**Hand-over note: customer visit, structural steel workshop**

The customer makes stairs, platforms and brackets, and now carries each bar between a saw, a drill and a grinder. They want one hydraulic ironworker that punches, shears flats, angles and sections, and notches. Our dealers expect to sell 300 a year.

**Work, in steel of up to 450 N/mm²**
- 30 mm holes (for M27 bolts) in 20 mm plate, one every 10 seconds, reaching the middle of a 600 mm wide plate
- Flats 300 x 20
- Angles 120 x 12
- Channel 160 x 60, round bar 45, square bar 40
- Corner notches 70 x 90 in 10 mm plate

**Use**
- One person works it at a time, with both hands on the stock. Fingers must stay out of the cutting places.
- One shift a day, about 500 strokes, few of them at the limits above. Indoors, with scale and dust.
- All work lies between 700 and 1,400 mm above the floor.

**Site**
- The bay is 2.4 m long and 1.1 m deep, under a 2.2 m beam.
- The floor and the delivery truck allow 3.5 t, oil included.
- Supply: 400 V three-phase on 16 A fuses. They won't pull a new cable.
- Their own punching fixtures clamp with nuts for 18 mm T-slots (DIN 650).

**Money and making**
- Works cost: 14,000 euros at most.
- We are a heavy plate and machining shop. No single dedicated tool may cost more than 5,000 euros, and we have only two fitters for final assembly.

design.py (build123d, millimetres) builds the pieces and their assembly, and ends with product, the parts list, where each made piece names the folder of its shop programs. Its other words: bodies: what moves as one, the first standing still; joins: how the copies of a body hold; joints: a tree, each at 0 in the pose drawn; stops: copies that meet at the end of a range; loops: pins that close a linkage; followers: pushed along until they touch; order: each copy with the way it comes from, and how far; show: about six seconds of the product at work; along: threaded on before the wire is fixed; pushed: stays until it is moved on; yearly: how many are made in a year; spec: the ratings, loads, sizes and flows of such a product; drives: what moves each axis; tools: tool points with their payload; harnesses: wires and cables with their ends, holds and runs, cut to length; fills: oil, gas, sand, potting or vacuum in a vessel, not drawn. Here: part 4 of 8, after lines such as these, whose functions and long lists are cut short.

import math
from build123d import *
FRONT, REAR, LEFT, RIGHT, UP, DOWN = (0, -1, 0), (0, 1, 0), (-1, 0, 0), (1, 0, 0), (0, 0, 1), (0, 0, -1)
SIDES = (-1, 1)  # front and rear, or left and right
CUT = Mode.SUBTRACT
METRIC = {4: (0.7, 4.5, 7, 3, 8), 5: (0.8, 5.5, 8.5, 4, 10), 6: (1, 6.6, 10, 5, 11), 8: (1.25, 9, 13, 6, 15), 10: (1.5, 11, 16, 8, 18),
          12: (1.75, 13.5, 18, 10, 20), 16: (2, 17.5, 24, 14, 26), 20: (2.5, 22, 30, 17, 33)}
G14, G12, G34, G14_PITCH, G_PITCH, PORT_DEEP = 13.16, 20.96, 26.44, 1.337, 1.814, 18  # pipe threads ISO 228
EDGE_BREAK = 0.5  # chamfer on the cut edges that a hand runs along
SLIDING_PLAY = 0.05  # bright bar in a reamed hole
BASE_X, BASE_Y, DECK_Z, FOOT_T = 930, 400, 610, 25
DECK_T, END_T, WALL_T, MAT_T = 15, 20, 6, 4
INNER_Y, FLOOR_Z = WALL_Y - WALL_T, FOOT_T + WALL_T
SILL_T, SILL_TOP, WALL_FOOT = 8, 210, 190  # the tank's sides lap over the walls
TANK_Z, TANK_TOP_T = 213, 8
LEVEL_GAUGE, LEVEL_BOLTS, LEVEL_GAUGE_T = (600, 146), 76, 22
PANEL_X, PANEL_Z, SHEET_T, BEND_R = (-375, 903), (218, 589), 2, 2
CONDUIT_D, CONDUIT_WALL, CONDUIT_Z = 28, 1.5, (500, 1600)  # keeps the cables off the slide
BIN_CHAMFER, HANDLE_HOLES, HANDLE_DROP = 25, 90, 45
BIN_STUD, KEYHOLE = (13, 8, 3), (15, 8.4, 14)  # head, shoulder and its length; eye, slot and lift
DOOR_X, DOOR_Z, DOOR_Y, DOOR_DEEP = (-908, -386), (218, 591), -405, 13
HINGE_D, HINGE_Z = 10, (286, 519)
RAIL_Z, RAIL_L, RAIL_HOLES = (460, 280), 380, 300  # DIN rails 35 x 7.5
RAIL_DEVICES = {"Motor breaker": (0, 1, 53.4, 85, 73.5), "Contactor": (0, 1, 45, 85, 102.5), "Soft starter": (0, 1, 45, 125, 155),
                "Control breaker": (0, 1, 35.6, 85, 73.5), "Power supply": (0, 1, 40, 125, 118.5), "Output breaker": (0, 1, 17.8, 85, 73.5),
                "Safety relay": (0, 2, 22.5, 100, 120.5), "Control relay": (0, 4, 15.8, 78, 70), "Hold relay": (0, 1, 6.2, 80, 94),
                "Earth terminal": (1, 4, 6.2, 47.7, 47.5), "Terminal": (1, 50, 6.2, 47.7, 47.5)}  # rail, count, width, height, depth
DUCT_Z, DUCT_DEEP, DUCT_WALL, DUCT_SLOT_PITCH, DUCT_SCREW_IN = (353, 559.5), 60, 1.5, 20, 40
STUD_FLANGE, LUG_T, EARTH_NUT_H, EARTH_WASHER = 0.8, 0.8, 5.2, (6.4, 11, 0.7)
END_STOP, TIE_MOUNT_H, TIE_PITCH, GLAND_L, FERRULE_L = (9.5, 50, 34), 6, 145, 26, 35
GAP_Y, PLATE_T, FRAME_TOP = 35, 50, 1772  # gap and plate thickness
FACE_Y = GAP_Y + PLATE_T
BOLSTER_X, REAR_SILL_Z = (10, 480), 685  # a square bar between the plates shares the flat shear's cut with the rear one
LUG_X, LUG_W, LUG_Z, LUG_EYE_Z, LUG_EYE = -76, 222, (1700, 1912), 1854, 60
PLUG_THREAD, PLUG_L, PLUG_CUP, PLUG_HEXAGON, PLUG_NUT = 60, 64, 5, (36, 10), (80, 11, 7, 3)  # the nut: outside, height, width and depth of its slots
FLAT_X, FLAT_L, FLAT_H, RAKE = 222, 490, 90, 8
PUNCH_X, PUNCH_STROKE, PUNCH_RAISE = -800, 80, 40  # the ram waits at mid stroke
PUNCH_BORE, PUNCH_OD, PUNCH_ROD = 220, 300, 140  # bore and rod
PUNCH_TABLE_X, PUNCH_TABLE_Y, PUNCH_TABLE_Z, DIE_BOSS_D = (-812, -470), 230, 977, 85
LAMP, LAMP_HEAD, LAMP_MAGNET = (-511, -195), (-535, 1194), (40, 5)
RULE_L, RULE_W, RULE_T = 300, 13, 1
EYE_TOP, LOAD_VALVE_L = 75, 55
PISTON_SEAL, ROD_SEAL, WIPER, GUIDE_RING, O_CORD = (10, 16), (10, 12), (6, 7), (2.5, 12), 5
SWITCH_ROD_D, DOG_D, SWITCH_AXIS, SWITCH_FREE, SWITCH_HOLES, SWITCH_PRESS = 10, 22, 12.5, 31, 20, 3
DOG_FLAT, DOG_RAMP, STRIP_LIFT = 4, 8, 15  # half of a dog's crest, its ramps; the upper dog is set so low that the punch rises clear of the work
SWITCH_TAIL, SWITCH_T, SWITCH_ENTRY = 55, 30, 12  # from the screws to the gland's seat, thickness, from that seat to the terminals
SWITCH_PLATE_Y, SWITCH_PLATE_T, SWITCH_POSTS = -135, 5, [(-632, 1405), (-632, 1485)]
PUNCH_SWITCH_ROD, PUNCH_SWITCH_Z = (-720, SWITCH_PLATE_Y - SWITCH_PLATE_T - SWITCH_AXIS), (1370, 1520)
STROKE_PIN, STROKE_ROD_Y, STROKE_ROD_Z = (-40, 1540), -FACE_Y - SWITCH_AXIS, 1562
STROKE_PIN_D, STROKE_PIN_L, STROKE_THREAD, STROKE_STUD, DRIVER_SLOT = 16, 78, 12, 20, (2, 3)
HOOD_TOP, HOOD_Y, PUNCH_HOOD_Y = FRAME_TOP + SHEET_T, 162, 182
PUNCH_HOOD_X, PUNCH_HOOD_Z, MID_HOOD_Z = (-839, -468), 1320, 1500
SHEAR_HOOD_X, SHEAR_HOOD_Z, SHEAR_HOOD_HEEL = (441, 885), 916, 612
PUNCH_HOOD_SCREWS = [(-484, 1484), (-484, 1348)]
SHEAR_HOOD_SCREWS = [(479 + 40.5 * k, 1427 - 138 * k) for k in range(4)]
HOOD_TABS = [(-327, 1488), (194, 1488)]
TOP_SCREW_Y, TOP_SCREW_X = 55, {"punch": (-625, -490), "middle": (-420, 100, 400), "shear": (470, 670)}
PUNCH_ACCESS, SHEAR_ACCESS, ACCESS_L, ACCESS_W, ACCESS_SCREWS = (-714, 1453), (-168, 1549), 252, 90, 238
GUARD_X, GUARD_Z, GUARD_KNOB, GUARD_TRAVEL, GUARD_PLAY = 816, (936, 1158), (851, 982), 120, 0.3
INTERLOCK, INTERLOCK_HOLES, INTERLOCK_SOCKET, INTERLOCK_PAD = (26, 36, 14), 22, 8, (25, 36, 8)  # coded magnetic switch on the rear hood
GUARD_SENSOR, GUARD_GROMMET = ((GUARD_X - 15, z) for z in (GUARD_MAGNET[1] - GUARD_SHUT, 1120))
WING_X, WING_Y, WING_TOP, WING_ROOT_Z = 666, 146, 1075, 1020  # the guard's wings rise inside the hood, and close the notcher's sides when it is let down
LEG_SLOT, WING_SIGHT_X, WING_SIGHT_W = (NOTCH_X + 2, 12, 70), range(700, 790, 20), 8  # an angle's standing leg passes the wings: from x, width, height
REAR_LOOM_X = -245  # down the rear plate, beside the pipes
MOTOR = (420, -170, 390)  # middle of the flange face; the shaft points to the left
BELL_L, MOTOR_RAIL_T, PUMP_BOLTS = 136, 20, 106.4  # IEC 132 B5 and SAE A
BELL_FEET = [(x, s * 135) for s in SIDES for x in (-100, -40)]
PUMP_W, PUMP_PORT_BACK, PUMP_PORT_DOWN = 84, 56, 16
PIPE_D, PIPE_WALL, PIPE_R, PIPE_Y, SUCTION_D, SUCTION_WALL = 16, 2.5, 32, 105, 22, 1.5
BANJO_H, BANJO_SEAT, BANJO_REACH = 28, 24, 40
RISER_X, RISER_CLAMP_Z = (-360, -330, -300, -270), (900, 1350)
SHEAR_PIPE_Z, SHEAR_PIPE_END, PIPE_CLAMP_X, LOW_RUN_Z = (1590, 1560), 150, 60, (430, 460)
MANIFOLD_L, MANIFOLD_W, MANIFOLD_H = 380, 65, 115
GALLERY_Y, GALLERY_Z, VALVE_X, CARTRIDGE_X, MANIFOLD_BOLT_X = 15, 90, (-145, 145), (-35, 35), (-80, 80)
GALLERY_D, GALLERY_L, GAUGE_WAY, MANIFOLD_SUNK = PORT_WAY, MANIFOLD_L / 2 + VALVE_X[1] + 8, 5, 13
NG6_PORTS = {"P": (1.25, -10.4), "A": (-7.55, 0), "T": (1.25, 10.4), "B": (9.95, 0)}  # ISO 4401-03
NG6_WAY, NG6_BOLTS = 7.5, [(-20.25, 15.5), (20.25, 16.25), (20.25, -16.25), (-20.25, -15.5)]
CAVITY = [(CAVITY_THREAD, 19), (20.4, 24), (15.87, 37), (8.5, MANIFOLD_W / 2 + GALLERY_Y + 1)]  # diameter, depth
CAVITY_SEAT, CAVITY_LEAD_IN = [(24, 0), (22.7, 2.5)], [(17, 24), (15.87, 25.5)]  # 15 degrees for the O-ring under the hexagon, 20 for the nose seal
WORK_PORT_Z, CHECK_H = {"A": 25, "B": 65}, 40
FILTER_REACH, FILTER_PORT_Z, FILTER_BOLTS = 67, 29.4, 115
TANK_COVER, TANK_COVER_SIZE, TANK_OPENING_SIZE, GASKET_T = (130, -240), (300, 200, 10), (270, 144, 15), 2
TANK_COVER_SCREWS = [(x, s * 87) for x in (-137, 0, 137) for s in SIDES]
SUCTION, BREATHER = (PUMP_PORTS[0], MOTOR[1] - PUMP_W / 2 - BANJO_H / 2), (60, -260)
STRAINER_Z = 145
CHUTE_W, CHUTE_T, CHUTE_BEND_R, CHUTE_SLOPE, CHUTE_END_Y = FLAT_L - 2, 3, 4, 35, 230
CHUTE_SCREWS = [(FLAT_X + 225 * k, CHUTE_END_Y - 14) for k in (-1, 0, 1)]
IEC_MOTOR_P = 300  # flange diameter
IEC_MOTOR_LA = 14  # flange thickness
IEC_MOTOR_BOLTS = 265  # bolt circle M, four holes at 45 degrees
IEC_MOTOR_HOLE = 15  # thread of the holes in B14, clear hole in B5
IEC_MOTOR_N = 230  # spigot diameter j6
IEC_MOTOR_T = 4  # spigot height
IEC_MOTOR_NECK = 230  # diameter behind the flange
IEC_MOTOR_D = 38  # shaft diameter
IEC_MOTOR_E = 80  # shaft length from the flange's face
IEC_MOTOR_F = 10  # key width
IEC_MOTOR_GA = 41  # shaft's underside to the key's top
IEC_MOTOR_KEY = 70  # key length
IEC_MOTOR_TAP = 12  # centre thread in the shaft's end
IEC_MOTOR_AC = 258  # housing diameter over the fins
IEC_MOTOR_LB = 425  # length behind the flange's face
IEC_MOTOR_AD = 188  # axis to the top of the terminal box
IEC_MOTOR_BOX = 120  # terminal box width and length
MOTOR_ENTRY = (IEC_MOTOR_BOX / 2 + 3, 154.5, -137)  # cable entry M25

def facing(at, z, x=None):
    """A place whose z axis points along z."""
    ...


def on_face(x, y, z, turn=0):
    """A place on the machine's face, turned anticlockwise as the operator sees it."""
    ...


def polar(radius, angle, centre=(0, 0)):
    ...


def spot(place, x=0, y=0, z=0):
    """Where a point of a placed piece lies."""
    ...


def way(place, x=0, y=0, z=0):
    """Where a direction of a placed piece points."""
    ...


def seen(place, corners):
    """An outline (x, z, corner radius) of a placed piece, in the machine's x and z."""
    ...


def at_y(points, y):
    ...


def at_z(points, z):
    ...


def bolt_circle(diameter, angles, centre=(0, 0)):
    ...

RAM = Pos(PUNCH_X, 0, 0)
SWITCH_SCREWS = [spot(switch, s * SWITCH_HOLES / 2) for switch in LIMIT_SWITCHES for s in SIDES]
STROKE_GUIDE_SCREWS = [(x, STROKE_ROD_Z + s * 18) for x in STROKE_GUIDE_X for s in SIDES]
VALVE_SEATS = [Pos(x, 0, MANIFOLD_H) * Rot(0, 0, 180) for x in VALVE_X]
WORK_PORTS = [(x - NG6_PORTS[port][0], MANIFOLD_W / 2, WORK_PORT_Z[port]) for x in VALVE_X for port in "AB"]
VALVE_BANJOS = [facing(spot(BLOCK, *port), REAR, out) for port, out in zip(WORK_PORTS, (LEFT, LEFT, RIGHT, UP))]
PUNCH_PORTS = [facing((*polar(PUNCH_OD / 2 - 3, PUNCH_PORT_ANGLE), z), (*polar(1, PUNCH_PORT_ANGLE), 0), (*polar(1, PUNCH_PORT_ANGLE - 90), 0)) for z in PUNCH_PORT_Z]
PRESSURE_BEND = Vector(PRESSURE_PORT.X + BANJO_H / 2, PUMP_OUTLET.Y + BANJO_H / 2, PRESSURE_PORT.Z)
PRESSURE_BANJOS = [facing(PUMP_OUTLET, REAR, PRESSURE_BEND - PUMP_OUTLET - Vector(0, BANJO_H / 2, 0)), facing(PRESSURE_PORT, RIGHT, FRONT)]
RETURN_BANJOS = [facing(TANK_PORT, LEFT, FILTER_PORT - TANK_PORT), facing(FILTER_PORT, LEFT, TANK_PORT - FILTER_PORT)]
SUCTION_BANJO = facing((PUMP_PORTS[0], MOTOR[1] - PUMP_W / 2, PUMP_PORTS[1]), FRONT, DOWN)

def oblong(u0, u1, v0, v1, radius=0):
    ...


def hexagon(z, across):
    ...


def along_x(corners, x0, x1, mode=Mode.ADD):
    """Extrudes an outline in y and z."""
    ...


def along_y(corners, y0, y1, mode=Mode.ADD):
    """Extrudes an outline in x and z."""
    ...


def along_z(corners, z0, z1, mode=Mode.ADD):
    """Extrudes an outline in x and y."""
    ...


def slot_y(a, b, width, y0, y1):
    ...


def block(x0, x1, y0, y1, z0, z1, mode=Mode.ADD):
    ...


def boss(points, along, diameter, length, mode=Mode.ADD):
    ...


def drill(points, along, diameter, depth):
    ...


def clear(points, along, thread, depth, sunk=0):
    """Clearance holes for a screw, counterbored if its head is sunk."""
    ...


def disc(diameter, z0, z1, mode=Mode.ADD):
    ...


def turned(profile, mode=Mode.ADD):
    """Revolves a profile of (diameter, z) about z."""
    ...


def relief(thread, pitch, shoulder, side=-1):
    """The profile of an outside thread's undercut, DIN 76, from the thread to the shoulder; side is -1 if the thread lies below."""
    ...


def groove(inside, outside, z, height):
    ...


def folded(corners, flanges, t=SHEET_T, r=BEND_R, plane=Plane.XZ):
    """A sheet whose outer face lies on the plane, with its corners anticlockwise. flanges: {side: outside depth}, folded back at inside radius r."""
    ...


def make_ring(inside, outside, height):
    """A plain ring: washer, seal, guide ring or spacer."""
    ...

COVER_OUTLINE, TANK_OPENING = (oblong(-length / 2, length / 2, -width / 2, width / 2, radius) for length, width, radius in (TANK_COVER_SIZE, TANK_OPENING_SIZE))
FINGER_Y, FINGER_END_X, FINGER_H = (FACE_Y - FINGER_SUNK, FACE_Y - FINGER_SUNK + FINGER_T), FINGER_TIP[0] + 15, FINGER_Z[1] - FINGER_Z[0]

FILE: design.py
def make_offcut_chute():
    """Leads short offcuts of the flat shear from the blade, over the rear window's sill and under the flaps to the deck."""
    t, r, slope, start = CHUTE_T, CHUTE_BEND_R, math.tan(math.radians(CHUTE_SLOPE)), 4 - GAP_Y
    tip, knee = (start, REAR_SILL_Z + (FACE_Y - start) * slope), FACE_Y + (REAR_SILL_Z - DECK_Z) / slope
    inner_knee = knee + t * math.tan(math.radians(CHUTE_SLOPE / 2))
    with BuildPart() as chute:
        along_x([(CHUTE_END_Y, DECK_Z), (CHUTE_END_Y, DECK_Z + t), (inner_knee, DECK_Z + t, r), polar(t, 90 - CHUTE_SLOPE, tip), tip, (knee, DECK_Z, r + t)],
                FLAT_X - CHUTE_W / 2, FLAT_X + CHUTE_W / 2)
        clear(at_z(CHUTE_SCREWS, DECK_Z), UP, 6, t)
    return chute.part


# ---------------------------------------------------------------- stroke controls

def make_switch_rod(length):
    d = SWITCH_ROD_D - SLIDING_PLAY
    with BuildPart() as rod:
        turned([(0, 0), (d - 2, 0), (d, 1), (d, length - 1), (d - 2, length), (0, length)])
    return rod.part


def make_switch_dog():
    """Ramped at both ends, so that it can overrun its switch."""
    end, small = DOG_FLAT + DOG_RAMP, DOG_D - DOG_RAMP
    with BuildPart() as dog:
        turned([(SWITCH_ROD_D, -end), (small, -end), (DOG_D, -DOG_FLAT), (DOG_D, DOG_FLAT), (small, end), (SWITCH_ROD_D, end)])
        drill([(0, 0, 0)], RIGHT, 5, DOG_D)
    return dog.part


def make_stroke_pin():
    d, top, (width, depth) = STROKE_PIN_D, STROKE_PIN_L, DRIVER_SLOT
    with BuildPart() as pin:
        turned([(0, -STROKE_STUD), (STROKE_THREAD - 2, -STROKE_STUD), (STROKE_THREAD, 1 - STROKE_STUD), *relief(STROKE_THREAD, METRIC[STROKE_THREAD][0], 0),
                (d, 0), (d, top - 1), (d - 2, top), (0, top)])
        block(-width / 2, width / 2, -d / 2, d / 2, top - depth, top, CUT)
    return pin.part


FORK_DROP = STROKE_PIN[1] - STROKE_ROD_Z
FORK_SLOT = ((0, FORK_DROP + 2), (0, FORK_DROP - 45), STROKE_PIN_D + 0.1)


def make_stroke_fork():
    with BuildPart() as fork:
        block(-16, 16, -11, 9, FORK_DROP - 33, 7.5)
        slot_y(*FORK_SLOT, -11, 9)
        drill([(-16, 0, 0)], RIGHT, SWITCH_ROD_D, 32)
        drill([(0, 0, 0)], FRONT, 5, 11)
    return fork.part


def make_stroke_guide():
    with BuildPart() as guide:
        block(-10, 10, -SWITCH_AXIS, SWITCH_AXIS, -26, 26)
        drill([(-10, 0, 0)], RIGHT, SWITCH_ROD_D, 20)
        clear([(0, -SWITCH_AXIS, z - STROKE_ROD_Z) for x, z in STROKE_GUIDE_SCREWS[:2]], REAR, 6, 2 * SWITCH_AXIS)
    return guide.part


def make_switch_plate():
    with BuildPart() as plate:
        along_y(oblong(-702, -620, PUNCH_SWITCH_Z[0] - 22, PUNCH_SWITCH_Z[1] + 22, 4), -SWITCH_PLATE_T, 0)
        clear(at_y(SWITCH_POSTS, 0), FRONT, 6, SWITCH_PLATE_T)
        drill([(x, 0, z) for x, y, z in SWITCH_SCREWS[:4]], FRONT, 4, SWITCH_PLATE_T)
    return plate.part


# ---------------------------------------------------------------- hoods and guard; side is -1 for the front half

def hood_holes(depth, face_screws, top_screws):
    clear(at_y(face_screws, -depth), REAR, 6, SHEET_T)
    clear([(x, -TOP_SCREW_Y, HOOD_TOP) for x in top_screws], DOWN, 6, SHEET_T)


def access_window(place, depth):
    along_y(seen(place, oblong(-105, 105, -28, 28, 6)), -depth, SHEET_T - depth, CUT)
    clear(at_y(seen(place, [(s * ACCESS_SCREWS / 2, 0) for s in SIDES]), -depth), REAR, 5, SHEET_T)


ACCESS_PLATES = [on_face(PUNCH_ACCESS[0], -PUNCH_HOOD_Y, PUNCH_ACCESS[1], 90), on_face(SHEAR_ACCESS[0], -HOOD_Y, SHEAR_ACCESS[1])]


def make_punch_hood(side):
    (left, right), depth = PUNCH_HOOD_X, PUNCH_HOOD_Y
    with BuildPart() as hood:
        folded([c[:2] for c in oblong(left, right, PUNCH_HOOD_Z, HOOD_TOP)], {1: depth - FACE_Y - 1, 2: depth - 0.5, 3: 32}, plane=Plane.XZ.offset(depth))
        drill([(PUNCH_X, 0, FRAME_TOP)], UP, PUNCH_OD + 6, SHEET_T)
        block(right - SHEET_T, right, SHEET_T - HOOD_Y, 0, MID_HOOD_Z + SHEET_T, FRAME_TOP - 1, CUT)  # open toward the middle hood
        hood_holes(depth, PUNCH_HOOD_SCREWS, TOP_SCREW_X["punch"])
        if side < 0:
            access_window(ACCESS_PLATES[0], depth)
        else:
            mirror(about=Plane.XZ, mode=Mode.REPLACE)
    return hood.part


def make_middle_hood(side):
    t, r, z = SHEET_T, BEND_R, MID_HOOD_Z
    edge = -FACE_Y - t - r - 1
    with BuildPart() as hood:
        folded([c[:2] for c in oblong(PUNCH_HOOD_X[1] + 1, SHEAR_HOOD_X[0] - 1, z, HOOD_TOP)], {0: HOOD_Y + edge, 2: HOOD_Y - 0.5}, plane=Plane.XZ.offset(HOOD_Y))
        block(LUG_X - LUG_W / 2 - 10, LUG_X + LUG_W / 2 + 10, -GAP_Y - 10, 0, FRAME_TOP, HOOD_TOP, CUT)
        for x, low in HOOD_TABS[side > 0:]:
            along_x([(edge, z), (-FACE_Y - t, z, r), (-FACE_Y - t, low - 9), (-FACE_Y, low - 9), (-FACE_Y, z + t, r + t), (edge, z + t)], x - 11, x + 11)
            clear([(x, -FACE_Y, low)], FRONT, 6, t)
        clear([(x, -TOP_SCREW_Y, HOOD_TOP) for x in TOP_SCREW_X["middle"]], DOWN, 6, t)
        if side < 0:
            access_window(ACCESS_PLATES[1], HOOD_Y)
        else:
            block(RISER_X[0] - 15, REAR_LOOM_X + 50, -PIPE_Y - 15, 0, z, z + t, CUT)  # pipes and cable rise through here
            mirror(about=Plane.XZ, mode=Mode.REPLACE)
    return hood.part


def fold_shear_hood(side):
    left, right = SHEAR_HOOD_X
    with BuildPart() as hood:
        folded([(SHEAR_HOOD_HEEL, SHEAR_HOOD_Z), (right, SHEAR_HOOD_Z), (right, HOOD_TOP), (left, HOOD_TOP), (left, MID_HOOD_Z)],
               {1: HOOD_Y - 0.5, 2: HOOD_Y - 0.5, 4: HOOD_Y - FACE_Y - 1}, plane=Plane.XZ.offset(HOOD_Y))
        hood_holes(HOOD_Y, SHEAR_HOOD_SCREWS, TOP_SCREW_X["shear"])
        clear(at_y([GUARD_KNOB], -HOOD_Y), REAR, 8, SHEET_T)
        block(right - SHEET_T, right, -WING_Y - 2, 0, SHEAR_HOOD_Z, WING_ROOT_Z + 2, CUT)  # the guard covers this opening, and its wings pass through it
        if side > 0:
            drill(at_y([GUARD_GROMMET], -HOOD_Y), REAR, 16, SHEET_T)
            mirror(about=Plane.XZ, mode=Mode.REPLACE)
    return hood.part


def make_shear_hood(side):
    """Its lower edge hangs free over the notcher, and is broken on both faces between the bends."""
    z, short = SHEAR_HOOD_Z, 2 * (SHEET_T + BEND_R)
    with BuildPart() as hood:
        add(fold_shear_hood(side))
        for y, into in ((side * HOOD_Y, -side), (side * (HOOD_Y - SHEET_T), side)):
            along_x([(y, z), (y + into * EDGE_BREAK, z), (y, z + EDGE_BREAK)], SHEAR_HOOD_HEEL + short, SHEAR_HOOD_X[1] - short, CUT)
    return hood.part


def make_access_plate():
    with BuildPart() as plate:
        along_y(oblong(-ACCESS_L / 2, ACCESS_L / 2, -ACCESS_W / 2, ACCESS_W / 2, 3), -SHEET_T, 0)
        clear([(s * ACCESS_SCREWS / 2, 0, 0) for s in SIDES], FRONT, 5, SHEET_T)
    return plate.part


def make_notch_guard():
    """Wraps the hood's end, and is let down onto the work."""
    end, half, (x, z) = SHEAR_HOOD_X[1] + SHEET_T + GUARD_PLAY, HOOD_Y + SHEET_T, GUARD_KNOB
    with BuildPart() as guard:
        folded([c[:2] for c in oblong(-half, half, *GUARD_Z)], dict.fromkeys((1, 3), end - GUARD_X), plane=Plane.YZ.offset(end))
        slot_y((x, z + 1), (x, z + GUARD_TRAVEL - 1), 10, -half, half)
    return guard.part


def make_guard_wing(side):
    """Welded into the guard. Its flange closes on the stripper finger."""
    end, low, (x, width, height) = SHEAR_HOOD_X[1] + GUARD_PLAY, GUARD_Z[0], LEG_SLOT
    with BuildPart() as wing:
        folded([c[:2] for c in oblong(WING_X, end, low, WING_TOP)], {3: WING_Y - FINGER_Y[1] - 2}, plane=Plane.XZ.offset(WING_Y))
        block(end - 10, end, -WING_Y, 0, WING_ROOT_Z, WING_TOP, CUT)
        slot_y((x + width / 2, low - width), (x + width / 2, low + height - width / 2), width, -WING_Y, 0)
        for sight in WING_SIGHT_X:
            slot_y((sight, low + 15), (sight, low + height), WING_SIGHT_W, -WING_Y, 0)
        if side > 0:
            mirror(about=Plane.XZ, mode=Mode.REPLACE)
    return wing.part


def make_interlock_pad():
    with BuildPart() as pad:
        Box(*INTERLOCK_PAD, align=(Align.CENTER, Align.CENTER, Align.MAX))
        drill([(0, s * INTERLOCK_HOLES / 2, 0) for s in SIDES], DOWN, 4, INTERLOCK_PAD[2])
    return pad.part


# ---------------------------------------------------------------- manifold and pipes

VALVE_WAYS = [(spot(seat, *place), DOWN, NG6_WAY, MANIFOLD_H - WORK_PORT_Z.get(name, GALLERY_Z - 3)) for seat in VALVE_SEATS for name, place in NG6_PORTS.items()]
WORK_WAYS = [(at, FRONT, 9, MANIFOLD_W / 2 + 6) for at in WORK_PORTS]  # mouth, way in, diameter, depth


def make_manifold():
    """The pressure gallery runs along the rear, the tank gallery along the front."""
    half, side = MANIFOLD_L / 2, MANIFOLD_W / 2
    with BuildPart() as cones:
        for mouth, floor in (CAVITY_SEAT, CAVITY_LEAD_IN):
            turned([(0, mouth[1]), mouth, floor, (0, floor[1])])
    with BuildPart() as manifold:
        block(-half, half, -side, side, 0, MANIFOLD_H)
        for s in SIDES:
            drill([(s * half, s * GALLERY_Y, GALLERY_Z)], (-s, 0, 0), GALLERY_D, GALLERY_L)
            drill([(s * half, s * GALLERY_Y, GALLERY_Z)], (-s, 0, 0), G12, PORT_DEEP)
        for seat in VALVE_SEATS:  # ISO 4401-03 (NG6) subplate faces
            drill([spot(seat, *bolt) for bolt in NG6_BOLTS], DOWN, 5, 13)
        for at, along, d, depth in VALVE_WAYS + WORK_WAYS:
            drill([at], along, d, depth)
        drill(WORK_PORTS, FRONT, G12, PORT_DEEP)
        for d, depth in CAVITY:
            drill([(x, -side, GALLERY_Z) for x in CARTRIDGE_X], REAR, d, depth)
        with Locations(*heads([(x, -side, GALLERY_Z) for x in CARTRIDGE_X], REAR)):
            add(cones.part, mode=CUT)
        for d, depth in ((G14, 16), (GAUGE_WAY, MANIFOLD_H - GALLERY_Z)):  # gauge
            drill([(0, GALLERY_Y, MANIFOLD_H)], DOWN, d, depth)
        clear([(x, 0, MANIFOLD_H) for x in MANIFOLD_BOLT_X], DOWN, 8, MANIFOLD_H, sunk=MANIFOLD_SUNK)
    return manifold.part


def make_tank_cover():
    x, y = TANK_COVER
    with BuildPart() as cover:
        along_z(COVER_OUTLINE, 0, WALL_T)
        clear(at_z(TANK_COVER_SCREWS, 0), UP, 8, WALL_T)
        drill([(SUCTION[0] - x, SUCTION[1] - y, 0)], UP, 30, WALL_T)
        drill([(BREATHER[0] - x, BREATHER[1] - y, 0)], UP, G34, WALL_T)
    return cover.part


def make_tank_gasket():
    with BuildPart() as gasket:
        along_z(COVER_OUTLINE, 0, GASKET_T)
        along_z(TANK_OPENING, 0, GASKET_T, CUT)
        clear(at_z(TANK_COVER_SCREWS, 0), UP, 8, GASKET_T)
    return gasket.part


def pipe_end(banjo, out=BANJO_SEAT):
    return spot(banjo, out, 0, BANJO_H / 2)


def punch_line(k):
    """From the punch valve up the rear plate to the rod side (0) or the cap side (1)."""
    start, top = VALVE_BANJOS[k], RAM * PUNCH_PORTS[k]
    to_plane = (PIPE_Y - pipe_end(top, 0)[1]) / way(top, x=1)[1]
    return [pipe_end(start), *at_y([(RISER_X[k], start.position.Z), (RISER_X[k], top.position.Z)], PIPE_Y), pipe_end(top, to_plane), pipe_end(top)]


def shear_line(k):
    """From the shear valve to the hose of the cap side (0) or the rod side (1)."""
    start = VALVE_BANJOS[3 - k]
    lead = [pipe_end(start, 90)] if k else []
    x, riser = start.position.X + 90 * k, RISER_X[2 + k]
    return [pipe_end(start), *lead, *at_y([(x, LOW_RUN_Z[k]), (riser, LOW_RUN_Z[k]), (riser, SHEAR_PIPE_Z[k]), (SHEAR_PIPE_END + 60 * k, SHEAR_PIPE_Z[k])], PIPE_Y)]


PRESSURE_LINE = [pipe_end(PRESSURE_BANJOS[0]), tuple(PRESSURE_BEND), pipe_end(PRESSURE_BANJOS[1])]
RETURN_LINE = [pipe_end(banjo) for banjo in RETURN_BANJOS]
SUCTION_L = pipe_end(SUCTION_BANJO)[2] - STRAINER_Z + 16


def make_suction_pipe():
    return make_ring(SUCTION_D - 2 * SUCTION_WALL, SUCTION_D, SUCTION_L)


def make_return_pipe():
    return make_ring(PIPE_D - 2 * PIPE_WALL, PIPE_D, math.dist(*RETURN_LINE))


def make_pipe(points):
    with BuildPart() as pipe:
        with BuildLine() as path:
            FilletPolyline(*points, radius=PIPE_R)
        with BuildSketch(Plane(origin=points[0], z_dir=Vector(points[1]) - Vector(points[0]))):
            Circle(PIPE_D / 2)
            Circle(PIPE_D / 2 - PIPE_WALL, mode=CUT)
        sweep(path=path.wire())
    return pipe.part


# ---------------------------------------------------------------- bought: fasteners and seals

def make_cap_screw(d, length):
    _, _, head, socket, _ = METRIC[d]
    with BuildPart() as screw:
        turned([(0, -length), (d - 1.2, -length), (d, 0.6 - length), (d, 0), (head, 0), (head, 0.9 * d), (head - 0.2 * d, d), (0, d)])
        extrude(hexagon(0.45 * d, socket), d, mode=CUT)
    return screw.part


def make_hex_screw(d, length, across, height):
    with BuildPart() as screw:
        add(make_nut(d - 2, across, height))
        turned([(0, -length), (d - 1.2, -length), (d, 0.6 - length), (d, height), (0, height)])
    return screw.part


def make_button_screw(d, length):
    head, high = {4: 7.6, 5: 9.5, 6: 10.5}[d], 0.55 * d
    with BuildPart() as screw:
        turned([(0, -length), (d - 1.2, -length), (d, 0.6 - length), (d, 0), (head, 0), (head, 0.15 * high), (0.9 * head, 0.4 * high), (0.5 * head, high), (0, high)])
        extrude(hexagon(0.4 * high, d - 2), high, mode=CUT)
    return screw.part


def make_set_screw(d, length):
    with BuildPart() as screw:
        turned([(0, -length), (d - 1.2, -length), (d, 0.6 - length), (d, 0), (0, 0)])
        extrude(hexagon(-0.4 * d, d / 2), d, mode=CUT)
    return screw.part


def make_nut(d, across, height):
    with BuildPart() as nut:
        extrude(hexagon(0, across), height)
        turned([(d, 0), (across - 0.2, 0), (1.2 * across, 0.06 * across), (1.2 * across, height - 0.06 * across), (across - 0.2, height), (d, height)], Mode.INTERSECT)
    return nut.part


def make_t_slot_nut(thread, width, across, height):
    """DIN 508, for a slot of this width; its shoulders lie at z = 0."""
    half = across / 2
    with BuildPart() as nut:
        block(-half, half, -half, half, -height / 2, 0)
        block(-half, half, 0.2 - width / 2, width / 2 - 0.2, 0, height / 2)
        disc(thread, -height / 2, height / 2, CUT)
    return nut.part


def make_slotted_nut():
    outside, height, width, depth = PLUG_NUT
    with BuildPart() as nut:
        turned([(PLUG_THREAD, 0), (outside, 0), (outside, height - 2), (outside - 6, height), (PLUG_THREAD, height)])
        with PolarLocations(outside / 2, 4):
            Box(2 * depth, width, 2 * height, mode=CUT)
    return nut.part


def make_shoulder_screw():
    """DIN 923, M6; its shoulder is drawn up at z = 0."""
    head, shoulder, length = BIN_STUD
    with BuildPart() as screw:
        turned([(0, -9), (4.8, -9), (6, -8.4), (6, 0), (shoulder, 0), (shoulder, length), (head, length), (head, length + 3.1, 1), (0, length + 3.1)])
        block(-0.8, 0.8, -head, head, length + 1.5, length + 3.1, CUT)
    return screw.part


def make_plain_pin(d, low, high):
    with BuildPart() as pin:
        disc(d, low, high)
        chamfer(pin.edges().filter_by(GeomType.CIRCLE), 0.6)
    return pin.part


def make_standoff(length):
    with BuildPart() as standoff:
        extrude(hexagon(0, 10), length)
        disc(6, -10, 0)
        disc(6, length - 14, length, CUT)
    return standoff.part


def make_o_ring(bore):
    with BuildPart() as ring:
        Torus((bore + O_CORD) / 2, O_CORD / 2)
    return ring.part


def make_lip_seal(rod, size, squeeze=1):
    """A U-cup whose lips face up, at its free size."""
    wide, high = 2 * size[0], size[1]
    with BuildPart() as seal:
        turned([(rod, 0), (rod + wide, 0), (rod + wide, high), (rod + 0.7 * wide, high), (rod + wide / 2, 0.55 * high), (rod + 0.3 * wide, high),
                (rod - squeeze, high), (rod - squeeze, 0.4 * high)])
    return seal.part


def make_grease_nipple():
    with BuildPart() as nipple:
        turned([(2, -5.5), (8, -5.5), (8, 3), (6, 3), (4.9, 4.4), (4.9, 5.8), (6.5, 6.8), (6.5, 7.9), (3.2, 10.5), (2, 10.5)])
        extrude(hexagon(0, 9), 3)
    return nipple.part


def make_clamping_lever():
    with BuildPart() as lever:
        turned([(0, -30), (8, -30), (10, -29), (10, 0), (16, 0), (16, 8), (22, 8), (19.5, 31, 2), (0, 31)])
        along_y([(4, 17), (78, 38, 3), (77, 47, 3), (4, 29)], -6, 6)
    return lever.part


def make_rule():
    with BuildPart() as rule:
        block(-RULE_L / 2, RULE_L / 2, -RULE_W / 2, RULE_W / 2, 0, RULE_T)
        with Locations((0, RULE_W / 2, RULE_T)):
            with GridLocations(10, 0, RULE_L // 10 - 1, 1):
                Box(0.6, 10, 0.4, mode=CUT)
            with GridLocations(50, 0, RULE_L // 50 - 1, 1):
                Box(0.6, 18, 0.4, mode=CUT)
    return rule.part


def make_guard_knob():
    with BuildPart() as knob:
        turned([(0, -14), (8, -14), (8, 0), (16, 0), (16, 8), (25, 8), (25, 20, 3), (0, 20)])
    return knob.part


def make_bin_handle():
    with BuildPart() as handle:
        along_y([(-54, 0), (-36, 0), (-34, 22, 5), (34, 22, 5), (36, 0), (54, 0), (48, 32, 8), (-48, 32, 8)], -9, 9)
        drill([(s * HANDLE_HOLES / 2, 0, 0) for s in SIDES], UP, 6, 14)
    return handle.part


# ---------------------------------------------------------------- bought: door furniture and electrics

def make_hinge_lower_half():
    with BuildPart() as half:
        turned([(0, -20), (HINGE_D, -20, 3.6), (HINGE_D, 0), (5.5, 0), (5.5, 14), (0, 14)])
    return half.part


def make_hinge_upper_half():
    with BuildPart() as half:
        turned([(5.7, 0), (HINGE_D, 0), (HINGE_D, 20, 3.6), (0, 20), (0, 15), (5.7, 15)])
    return half.part


LATCH_GRIP = -INNER_Y - DOOR_Y  # from the door's face to the back of the wall
LATCH_CAM_T = 3


def make_latch_housing():
    with BuildPart() as housing:
        turned([(12.1, -LATCH_GRIP), (22, -LATCH_GRIP), (22, 0), (32, 0), (28, 6), (12.1, 6)])
    return housing.part


def make_latch_handle():
    with BuildPart() as handle:
        turned([(0, -LATCH_GRIP), (12, -LATCH_GRIP), (12, 6), (24, 6), (24, 34, 5), (0, 34)])
        along_z([(-8, 0), (-6, -90, 5), (6, -90, 5), (8, 0)], 22, 31)
        block(-4, 4, -4, 4, -LATCH_GRIP - LATCH_CAM_T, 0)
        disc(6, -LATCH_GRIP - LATCH_CAM_T, 10 - LATCH_GRIP, CUT)
        groove(12, 13, 33, 1)  # lock cylinder
        block(-1, 1, -4, 4, 24, 34, CUT)  # keyway
    return handle.part


def make_latch_cam():
    """A ramp along each edge of its tongue draws the door onto the seal."""
    reach, half = 42, 10
    with BuildPart() as cam:
        along_z(oblong(-reach, half, -half, half, 6), -LATCH_GRIP - LATCH_CAM_T, -LATCH_GRIP)
        block(-4, 4, -4, 4, -LATCH_GRIP - LATCH_CAM_T, 0, CUT)
        for s in SIDES:
            along_x([(s * half, -LATCH_GRIP - 2), (s * half, -LATCH_GRIP), (s * 3, -LATCH_GRIP)], -reach, -reach / 3, CUT)
    return cam.part


def make_device_barrel(bezel=29.5):
    """Bezel and threaded barrel of a 22 mm device, with the nib for its hole's notch."""
    with BuildPart() as barrel:
        turned([(0, -16), (22, -16), (22, 0), (bezel, 0), (bezel, 8), (bezel - 2.5, 10), (23.2, 10), (23.2, 1), (0, 1)])
        block(-1.5, 1.5, 0, 12.7, -SHEET_T, 0)
    return barrel.part


def make_device_contacts(panel, width=30, height=40, depth=47):
    """Fixing ring and contact blocks behind the panel."""
    with BuildPart() as contacts:
        disc(29, -18, -panel)
        block(-width / 2, width / 2, -height / 2, height / 2, -depth, -18)
        disc(22, -17, 0, CUT)
    return contacts.part


def make_lamp_lens():
    with BuildPart() as lens:
        turned([(0, 1), (23.2, 1), (23.2, 14, 3), (0, 14)])
    return lens.part


def make_start_cap():
    with BuildPart() as cap:
        turned([(0, 5), (23, 5), (23, 12, 1), (0, 12)])
    return cap.part


def make_stop_mushroom():
    with BuildPart() as head:
        turned([(0, 6), (23, 6), (23, 20), (36, 20, 1.5), (36, 35, 7), (0, 35)])
    return head.part


def make_selector_knob(reach=14):
    with BuildPart() as knob:
        disc(23, 1, 11)
        along_z(oblong(-4, 4, -reach, reach, 3.5), 10.5, 25)
    return knob.part


def make_cable_gland(thread, cable, across):
    with BuildPart() as gland:
        turned([(cable, -9), (thread, -9), (thread, 8), (across - 1, 8), (across - 1, GLAND_L, 4), (cable, GLAND_L)])
        extrude(hexagon(0, across), 6)
        disc(cable, 0, 6, CUT)
    return gland.part


def make_tie_mount():
    """The cable runs along x, over the bridge."""
    with BuildPart() as mount:
        block(-12.5, 12.5, -12.5, 12.5, 0, 2)
        block(-5, 5, -4, 4, 0, TIE_MOUNT_H)
        block(-3, 3, -4, 4, 2, TIE_MOUNT_H - 1.5, CUT)
    return mount.part


def make_din_rail():
    with BuildPart() as rail:
        half = [(13.5, 0), (13.5, 6.5), (17.5, 6.5), (17.5, 7.5), (12.5, 7.5), (12.5, 1)]
        along_x([*half, *((-y, z) for y, z in reversed(half))], -RAIL_L / 2, RAIL_L / 2)
        clear([(s * RAIL_HOLES / 2, 0, 0) for s in SIDES], UP, 5, 1)
    return rail.part


def make_rail_device(width, height, depth):
    """A case whose lips take the flanges of a 35 mm rail, with terminals at top and bottom."""
    u, v = width / 2, height / 2
    with BuildPart() as case:
        block(-u, u, -v, v, 0, 0.7 * depth)
        block(-u, u, -0.6 * v, 0.6 * v, 0, depth)
        block(-u, u, -16, 16, 0, 5.5, CUT)
        block(-u, u, -17.5, 17.5, 4.5, 5.5, CUT)
    return case.part

def make_duct(width, length):
    """Slotted trunking; beads along the tips of its fingers take the lid."""
    half, t = width / 2, DUCT_WALL
    wall = [(half, 0), (half, DUCT_DEEP - 3), (half + 0.6, DUCT_DEEP - 3), (half, DUCT_DEEP), (half - t, DUCT_DEEP), (half - t, t)]
    with BuildPart() as duct:
        along_x([*wall, *((-y, z) for y, z in reversed(wall))], -length / 2, length / 2)
        with Locations((0, 0, 10 + DUCT_DEEP / 2)):
            with GridLocations(DUCT_SLOT_PITCH, 0, length // DUCT_SLOT_PITCH - 1, 1):
                Box(12, width + 2, DUCT_DEEP, mode=CUT)
            with GridLocations(length, 0, 2, 1):
                Box(50, width + 2, DUCT_DEEP, mode=CUT)  # fingers are broken out where ducts meet
        clear([(s * (length / 2 - DUCT_SCREW_IN), 0, 0) for s in SIDES], UP, 5, t)
    return duct.part


def make_duct_lid(width, length):
    half = width / 2
    lip = [(half + 0.6, 0), (half + 0.6, -3), (half + 0.1, -3), (half + 0.6, -6), (half + 1.6, -6), (half + 1.6, DUCT_WALL)]
    with BuildPart() as lid:
        along_x([*lip, *((-y, z) for y, z in reversed(lip))], -length / 2, length / 2)
    return lid.part


def make_earth_stud():
    with BuildPart() as stud:
        turned([(0, 0), (7.5, 0), (7.5, STUD_FLANGE), (6, STUD_FLANGE), (6, 15.4), (4.8, 16), (0, 16)])
    return stud.part


def make_interlock_half(socket=False):
    width, height, depth = INTERLOCK
    with BuildPart() as half:
        along_z(oblong(-width / 2, width / 2, -height / 2, height / 2, 3), 0, depth)
        clear([(0, s * INTERLOCK_HOLES / 2, 0) for s in SIDES], UP, 4, depth)
        if socket:
            boss([(0, height / 2, depth / 2)], REAR, 8, INTERLOCK_SOCKET)  # M8 connector, IEC 61076-2-104
    return half.part


def make_end_stop():
    with BuildPart() as stop:
        add(make_rail_device(*END_STOP))
        disc(4, 0, END_STOP[2], CUT)
    return stop.part


def make_limit_switch_body():
    with BuildPart() as body:
        along_z(oblong(-15.5, 15.5, -SWITCH_TAIL, 12, 2), 0, SWITCH_T)
        drill([(s * SWITCH_HOLES / 2, 0, 0) for s in SIDES], UP, 4.3, SWITCH_T)
        drill([(0, -SWITCH_TAIL, SWITCH_T / 2)], REAR, 20, SWITCH_ENTRY)
        drill([(0, 12, SWITCH_AXIS)], FRONT, 8.2, 14)
    return body.part


def make_limit_switch_plunger():
    with BuildPart() as plunger:
        boss([(0, 4, SWITCH_AXIS)], REAR, 8, 20.4)
        boss([(0, SWITCH_FREE - 5.5, SWITCH_AXIS - 2)], UP, 11, 4)
    return plunger.part


PEDAL_PIN = (0, 53, 26)


def make_foot_switch_base():
    with BuildPart() as base:
        along_z(oblong(-66, 66, -85, 85, 6), 0, 3)
        along_y([(-66, 3), (-63, 3), (-63, 122, 15), (63, 122, 15), (63, 3), (66, 3), (66, 125, 18), (-66, 125, 18)], -72, 72)
        block(-41.5, 41.5, -55, 57, 3, 23)
        block(-37, 37, 49.5, 56.5, 3, 29)
        boss([(-44.5, *PEDAL_PIN[1:])], RIGHT, 4, 89)
        boss([(0, 52, 12)], REAR, 12, 33)
    return base.part


def make_foot_switch_pedal():
    with BuildPart() as pedal:
        along_z(oblong(-45, 45, -60, 60, 5), 19, 33)
        block(-42.5, 42.5, -57.5, 60, 19, 30, CUT)
        drill([(-45, *PEDAL_PIN[1:])], RIGHT, 4.2, 90)
    return pedal.part


def make_lamp_magnet():
    with BuildPart() as magnet:
        disc(LAMP_MAGNET[0], 0, LAMP_MAGNET[1])
    return magnet.part


def make_work_lamp():
    """Magnetic foot, gooseneck and head."""
    x, z = LAMP_HEAD[0] - LAMP[0], LAMP_HEAD[1] - PUNCH_TABLE_Z
    with BuildPart() as lamp:
        turned([(0, 0), (64, 0), (64, 16, 3), (30, 20), (28, 34), (0, 34)])
        disc(LAMP_MAGNET[0] + 0.2, 0, LAMP_MAGNET[1], CUT)
        with BuildLine() as neck:
            Spline((0, 0, 30), (-1, 0, 105), (x, 0, z + 2), tangents=(UP, UP))
        with BuildSketch(Plane.XY.offset(30)):
            Circle(10)
        sweep(path=neck.wire())
        with BuildSketch(Plane(origin=(x, 0, z), x_dir=RIGHT, z_dir=FRONT)):
            Polygon((0, 0), (22, 0), (24, 22), (28, 26), (28, 68), (31, 70), (31, 77), (26, 77), (26, 73), (0, 73), align=None)
        revolve(axis=Axis((x, 0, z), UP))
    return lamp.part


# ---------------------------------------------------------------- bought: hydraulics

def make_banjo_eye(thread=G12, pipe=PIPE_D):
    with BuildPart() as eye:
        disc(thread + 15, 0, BANJO_H)
        boss([(0, 0, BANJO_H / 2)], RIGHT, pipe + 4, BANJO_REACH)
        with BuildSketch(Plane.YZ.offset(BANJO_SEAT)):
            with Locations((0, BANJO_H / 2)):
                RegularPolygon(13.5, 6, major_radius=False)
        extrude(amount=BANJO_REACH - BANJO_SEAT)
        disc(thread + 0.2, 0, BANJO_H, CUT)
        disc(thread + 7, 7, BANJO_H - 7, CUT)
        drill([(0, 0, BANJO_H / 2)], RIGHT, pipe - 5, BANJO_REACH)
        drill([(BANJO_SEAT, 0, BANJO_H / 2)], RIGHT, pipe, BANJO_REACH)
    return eye.part


def make_banjo_bolt(thread=G12):
    with BuildPart() as bolt:
        disc(thread, -12, BANJO_H)
        extrude(hexagon(BANJO_H, round(thread) + 6), 9)
        disc(thread - 9, -12, BANJO_H - 6, CUT)
        drill([(-thread, 0, BANJO_H / 2)], RIGHT, thread - 11, 2 * thread)
    return bolt.part


def make_hose_end(union=False):
    """A crimp ferrule on a standpipe, or on a union that takes the pipe."""
    with BuildPart() as end:
        disc(22, 0, FERRULE_L)
        if union:
            extrude(hexagon(-16, 24), 24)
        disc(PIPE_D, -16, 0, CUT if union else Mode.ADD)
        disc(7, -16, FERRULE_L, CUT)
    return end.part


def make_load_valve():
    """Lets oil freely into the rod side, and out of it only at 5 bar, so that the slide stays up if its hose fails."""
    with BuildPart() as valve:
        turned([(9, -16), (PIPE_D, -16), (PIPE_D, 0), (26, 0), (26, LOAD_VALVE_L), (PIPE_D, LOAD_VALVE_L), (PIPE_D, LOAD_VALVE_L - 16), (9, LOAD_VALVE_L - 16)])
    return valve.part


def make_pipe_clamp_half():
    """Half of a twin clamp, DIN 3015-3."""
    pitch = RISER_X[1] - RISER_X[0]
    with BuildPart() as half:
        block(-28, 28, -15, 15, 0, PIPE_Y - FACE_Y)
        drill([(s * pitch / 2, -15, 0) for s in SIDES], REAR, PIPE_D, 30)
        clear([(0, 0, 0)], UP, 8, PIPE_Y - FACE_Y)
    return half.part


def make_drain_plug():
    with BuildPart() as plug:
        turned([(0, -14), (G12, -14), (G12, 0), (26, 0), (26, 4), (0, 4)])
        extrude(hexagon(-3, 10), 7, mode=CUT)
    return plug.part


def make_level_gauge():
    with BuildPart() as gauge:
        along_z(oblong(-17.5, 17.5, -54, 54, 8), 0, LEVEL_GAUGE_T)
        along_z(oblong(-7, 7, -24, 24, 4), LEVEL_GAUGE_T - 3, LEVEL_GAUGE_T, CUT)
        clear([(0, s * LEVEL_BOLTS / 2, 0) for s in SIDES], UP, 10, LEVEL_GAUGE_T)
    return gauge.part


def make_hollow_bolt():
    """Lets the oil into the sight glass."""
    with BuildPart() as bolt:
        add(make_hex_screw(10, LEVEL_GAUGE_T + SILL_T, 17, 6))
        disc(4, -LEVEL_GAUGE_T - SILL_T, -6, CUT)
        drill([(-5, 0, -LEVEL_GAUGE_T / 2)], RIGHT, 3, 10)
    return bolt.part


def make_breather():
    with BuildPart() as cap:
        turned([(18, -12), (G34, -12), (G34, 0), (36, 0), (36, 14), (60, 14), (60, 48, 6), (0, 48), (0, 30), (18, 30)])
    return cap.part


def make_strainer():
    with BuildPart() as strainer:
        turned([(0, -90), (64, -90), (64, -18), (34, -18), (34, 0), (SUCTION_D, 0), (SUCTION_D, -16), (19, -16), (19, -20), (61, -20), (61, -88), (0, -88)])
        for z in (-72, -54, -36):  # the mesh
            drill([(-32, 0, z)], RIGHT, 14, 64)
    return strainer.part


def make_grommet(hole, bore, wall=WALL_T):
    with BuildPart() as grommet:
        turned([(bore, -3), (hole - 1, -3), (hole + 2, 0), (hole, 0), (hole, wall), (hole + 6, wall), (hole + 6, wall + 3), (bore, wall + 3)])
    return grommet.part


def make_conduit_bush():
    d = CONDUIT_D - 2 * CONDUIT_WALL + 0.1
    with BuildPart() as bush:
        turned([(d - 2, -12), (d - 1, -12), (d, -10), (d, 0), (CONDUIT_D, 0), (CONDUIT_D, 3), (d - 2, 3, 2)])
    return bush.part


def make_return_filter():
    with BuildPart() as body:
        turned([(30, -105), (36, -105), (36, -80), (83, -80), (83, 0), (101, 0), (101, 9), (93, 9), (93, 56), (81, 56), (81, 70), (0, 70), (0, 45), (30, 45)])
        for s in SIDES:
            along_z(oblong(-11, 11, *sorted((s * 40, s * 68)), 8), 0, 9)
        boss([(-30, 0, FILTER_PORT_Z)], LEFT, 36, FILTER_REACH - 30)
        drill([(-FILTER_REACH, 0, FILTER_PORT_Z)], RIGHT, G12, PORT_DEEP)
        drill([(-FILTER_REACH, 0, FILTER_PORT_Z)], RIGHT, 14, FILTER_REACH)
        drill([(0, s * FILTER_BOLTS / 2, 0) for s in SIDES], UP, 8.5, 9)
    return body.part


def make_pilot_check():
    with BuildPart() as body:
        block(-38, 38, -23, 23, 0, CHECK_H)
        boss([(-52, 0, CHECK_H / 2)], RIGHT, 22, 104)
        drill(at_z(NG6_BOLTS, 0), UP, 5.6, CHECK_H)
        drill(at_z(NG6_PORTS.values(), 0), UP, 6.5, CHECK_H)
    return body.part


VALVE_GRIP = 36  # from the valve's face to the heads of its screws


def make_directional_valve():
    with BuildPart() as valve:
        block(-32.5, 32.5, -23, 23, 0, 46)
        for s in SIDES:
            boss([(s * 32.5, 0, 23)], (s, 0, 0), 45, 53)
            boss([(s * 32.5, 0, 23)], (s, 0, 0), 32, 74)
            block(s * 44, s * 74, -15, 15, 38, 83.5)  # plug, ISO 4400 form A
        drill(at_z(NG6_BOLTS, 0), UP, 5.6, 46)
        drill(at_z(NG6_BOLTS, VALVE_GRIP), UP, 9.5, 46)
        drill(at_z(NG6_PORTS.values(), 0), UP, 7.5, 14)
    return valve.part


def make_cartridge_valve(coil=False):
    with BuildPart() as valve:
        turned([(9, -33), (15.8, -33), (15.8, -24), (13, -24), (13, -13), (22.23, -13), (22.23, 0), (15, 0), (15, 75 if coil else 60), (0, 75 if coil else 60), (0, -23), (9, -23)])
        extrude(hexagon(0, 25.4), 8)
        if coil:
            block(-19, 19, -19, 19, 12, 60)
            block(18, 48, -14, 14, 22, 50)
    return valve.part


def make_pressure_gauge():
    with BuildPart() as gauge:
        disc(G14, -11, 0)
        extrude(hexagon(0, 17), 26)
        boss([(0, 12, 54)], FRONT, 63, 30)
        drill([(0, -18, 54)], REAR, 56, 1.5)
    return gauge.part


def make_bell_housing():
    sole = MOTOR[2] - TANK_Z - MOTOR_RAIL_T
    with BuildPart() as bell:
        turned([(0, 0), (IEC_MOTOR_P, 0), (IEC_MOTOR_P, 18), (240, 18), (140, BELL_L - 22), (140, BELL_L), (0, BELL_L)])
        block(sole - 15, sole, -155, 155, 10, 120)
        block(0, sole, -110, 110, 10, 24)
        block(0, sole, -8, 8, 10, 114)
        turned([(0, 0), (IEC_MOTOR_N, 0), (IEC_MOTOR_N, 8), (116, BELL_L - 22), (82.55, BELL_L - 22), (82.55, BELL_L), (0, BELL_L)], CUT)
        drill(at_z(bolt_circle(IEC_MOTOR_BOLTS, range(45, 360, 90)), 0), UP, 12, 24)
        drill([(0, s * PUMP_BOLTS / 2, BELL_L) for s in SIDES], DOWN, 10, 22)
        clear([(sole, y, -x) for x, y in BELL_FEET], LEFT, 12, 15)
    return bell.part


COUPLING_GAP = 24


def jaws(start, count, low, high):
    """Sectors of 22.5 degrees, for the coupling's jaws and its spider's arms."""
    for k in range(count):
        a = start + 360 / count * k
        along_z([polar(20, a), polar(39, a), polar(39, a + 22.5), polar(20, a + 22.5)], low, high)


def make_coupling_hub(bore, key, key_top, length, start):
    with BuildPart() as hub:
        turned(oblong(bore, 80, -length, 0))
        block(-key / 2, key / 2, 0, key_top + 0.3, -length, 0, CUT)
        jaws(start, 4, 0, COUPLING_GAP - 3)
    return hub.part


def make_coupling_spider():
    with BuildPart() as spider:
        along_z([polar(20, 22.5 * k) for k in range(16)], 0, COUPLING_GAP)
        jaws(22.5, 8, 0, COUPLING_GAP)
        disc(30, 0, COUPLING_GAP, CUT)
    return spider.part


def make_pump_housing():
    with BuildPart() as housing:
        along_z([(-14, -66, 12), (14, -66, 12), (52, 0, 40), (14, 66, 12), (-14, 66, 12), (-52, 0, 40)], -16, 0)
        disc(82.55, 0, 6.3)
        along_z(oblong(-52 - PUMP_PORT_DOWN, 52 - PUMP_PORT_DOWN, -PUMP_W / 2, PUMP_W / 2, 25), -112, -16)
        clear([(0, s * PUMP_BOLTS / 2, 0) for s in SIDES], DOWN, 10, 16)
        for s, thread in zip(SIDES, (G12, G34)):
            drill([(-PUMP_PORT_DOWN, s * PUMP_W / 2, -PUMP_PORT_BACK)], (0, -s, 0), thread, PORT_DEEP)
        disc(16.1, -26, 7, CUT)
    return housing.part


def make_pump_shaft():
    with BuildPart() as shaft:
        disc(15.88, -25.8, 32)
        block(-2, 2, 0, 9.7, 12, 30)
    return shaft.part


def make_iec_motor_housing():
    front, back = -0.19 * IEC_MOTOR_AC - IEC_MOTOR_LA, -IEC_MOTOR_LB + 0.4 * IEC_MOTOR_AC  # the finned part
    with BuildPart() as housing:
        with BuildSketch(Plane.XY.offset(front)):
            Circle(IEC_MOTOR_AC * 0.44)
            with PolarLocations(IEC_MOTOR_AC * 0.45, 36):
                Rectangle(IEC_MOTOR_AC * 0.1, IEC_MOTOR_AC * 0.018)
            Circle(IEC_MOTOR_AC / 2, mode=Mode.INTERSECT)
        extrude(amount=back - front)
        with Locations((0, 0, front)):
            Cylinder(IEC_MOTOR_AC * 0.48, IEC_MOTOR_AC * 0.12, align=(Align.CENTER, Align.CENTER, Align.MAX))  # front shield
            Cylinder(IEC_MOTOR_NECK / 2, -front, align=(Align.CENTER, Align.CENTER, Align.MIN))
        with Locations((0, 0, -IEC_MOTOR_LA / 2)):
            Cylinder(IEC_MOTOR_P / 2, IEC_MOTOR_LA)
        with Locations((0, 0, IEC_MOTOR_T / 2)):
            Cylinder(IEC_MOTOR_N / 2, IEC_MOTOR_T)
        with PolarLocations(IEC_MOTOR_BOLTS / 2, 4, 45):
            Cylinder(IEC_MOTOR_HOLE / 2, 2 * IEC_MOTOR_LA, mode=Mode.SUBTRACT)
        with Locations((0, IEC_MOTOR_AD - 1, front - IEC_MOTOR_BOX * 0.62)):
            Box(IEC_MOTOR_BOX, IEC_MOTOR_AD - IEC_MOTOR_AC * 0.4, IEC_MOTOR_BOX, align=(Align.CENTER, Align.MAX, Align.CENTER))  # terminal box
        with Locations((0, IEC_MOTOR_AD - 4, front - IEC_MOTOR_BOX * 0.62)):
            Box(IEC_MOTOR_BOX + 4, 8, IEC_MOTOR_BOX + 4)  # its lid
            with GridLocations(IEC_MOTOR_BOX - 10, 0.1, 2, 1):
                with Locations((0, 4, IEC_MOTOR_BOX / 2 - 5), (0, 4, 5 - IEC_MOTOR_BOX / 2)):
                    Box(6, 2, 6, mode=Mode.SUBTRACT)  # screws, sunk
        boss([MOTOR_ENTRY], LEFT, 34, 6)
        drill([MOTOR_ENTRY], LEFT, 25, 12)
        Cylinder(IEC_MOTOR_D / 2 + 0.1, 3 * IEC_MOTOR_LB, mode=Mode.SUBTRACT)
    return housing.part


def make_iec_motor_cowl():
    with BuildPart() as cowl:
        with Locations((0, 0, -IEC_MOTOR_LB)):
            Cylinder(IEC_MOTOR_AC / 2, IEC_MOTOR_AC * 0.4, align=(Align.CENTER, Align.CENTER, Align.MIN))
        fillet(cowl.edges().group_by(Axis.Z)[0], IEC_MOTOR_AC * 0.05)
        with Locations((0, 0, 3 - IEC_MOTOR_LB)):
            Cylinder(IEC_MOTOR_AC * 0.47, IEC_MOTOR_AC, align=(Align.CENTER, Align.CENTER, Align.MIN), mode=Mode.SUBTRACT)
        with BuildSketch(Plane.XY.offset(-IEC_MOTOR_LB)):
            for k in (0.36, 0.3, 0.24, 0.18, 0.12):
                Circle(IEC_MOTOR_AC * (k + 0.018))
                Circle(IEC_MOTOR_AC * (k - 0.018), mode=Mode.SUBTRACT)
            with PolarLocations(0, 3):
                Rectangle(IEC_MOTOR_AC, IEC_MOTOR_AC * 0.04, mode=Mode.SUBTRACT)  # spokes
        extrude(amount=4, mode=Mode.SUBTRACT)  # air grille
    return cowl.part


def make_iec_motor_shaft():
    with BuildPart() as shaft:
        with Locations((0, 0, IEC_MOTOR_E)):
            Cylinder(IEC_MOTOR_D / 2, IEC_MOTOR_E + IEC_MOTOR_LB - 0.1 * IEC_MOTOR_AC, align=(Align.CENTER, Align.CENTER, Align.MAX))
        chamfer(shaft.edges().group_by(Axis.Z)[-1], IEC_MOTOR_D * 0.05)
        with Locations((0, IEC_MOTOR_GA - IEC_MOTOR_D / 2, IEC_MOTOR_E / 2)):
            Box(IEC_MOTOR_F, IEC_MOTOR_D / 2, IEC_MOTOR_KEY, align=(Align.CENTER, Align.MAX, Align.CENTER))  # key
        with Locations((0, 0, IEC_MOTOR_E)):
            Cylinder(IEC_MOTOR_TAP / 2, 4 * IEC_MOTOR_TAP, mode=Mode.SUBTRACT)
        with Locations((0, 0, -IEC_MOTOR_LB + 0.2 * IEC_MOTOR_AC)):
            Cylinder(IEC_MOTOR_AC * 0.1, IEC_MOTOR_AC * 0.16)  # fan
            with PolarLocations(IEC_MOTOR_AC * 0.22, 7):
                Box(IEC_MOTOR_AC * 0.28, 3, IEC_MOTOR_AC * 0.16)
    return shaft.part


# ---------------------------------------------------------------- where the copies stand

def heads(points, out):
    return [facing(p, out) for p in points]


def both_faces(points, y):
    """Places that look outward from the front, then from the rear."""
    return heads(at_y(points, -y), FRONT) + heads(at_y(points, y), REAR)


def rail_row(row):
    """Name and width of each device on a rail, from the left; the door's earth terminal stands last."""
    devices = [(name, width) for name, (rail, count, width, *_) in RAIL_DEVICES.items() if rail == row for _ in range(count)]
    return devices[row:] + devices[:row]
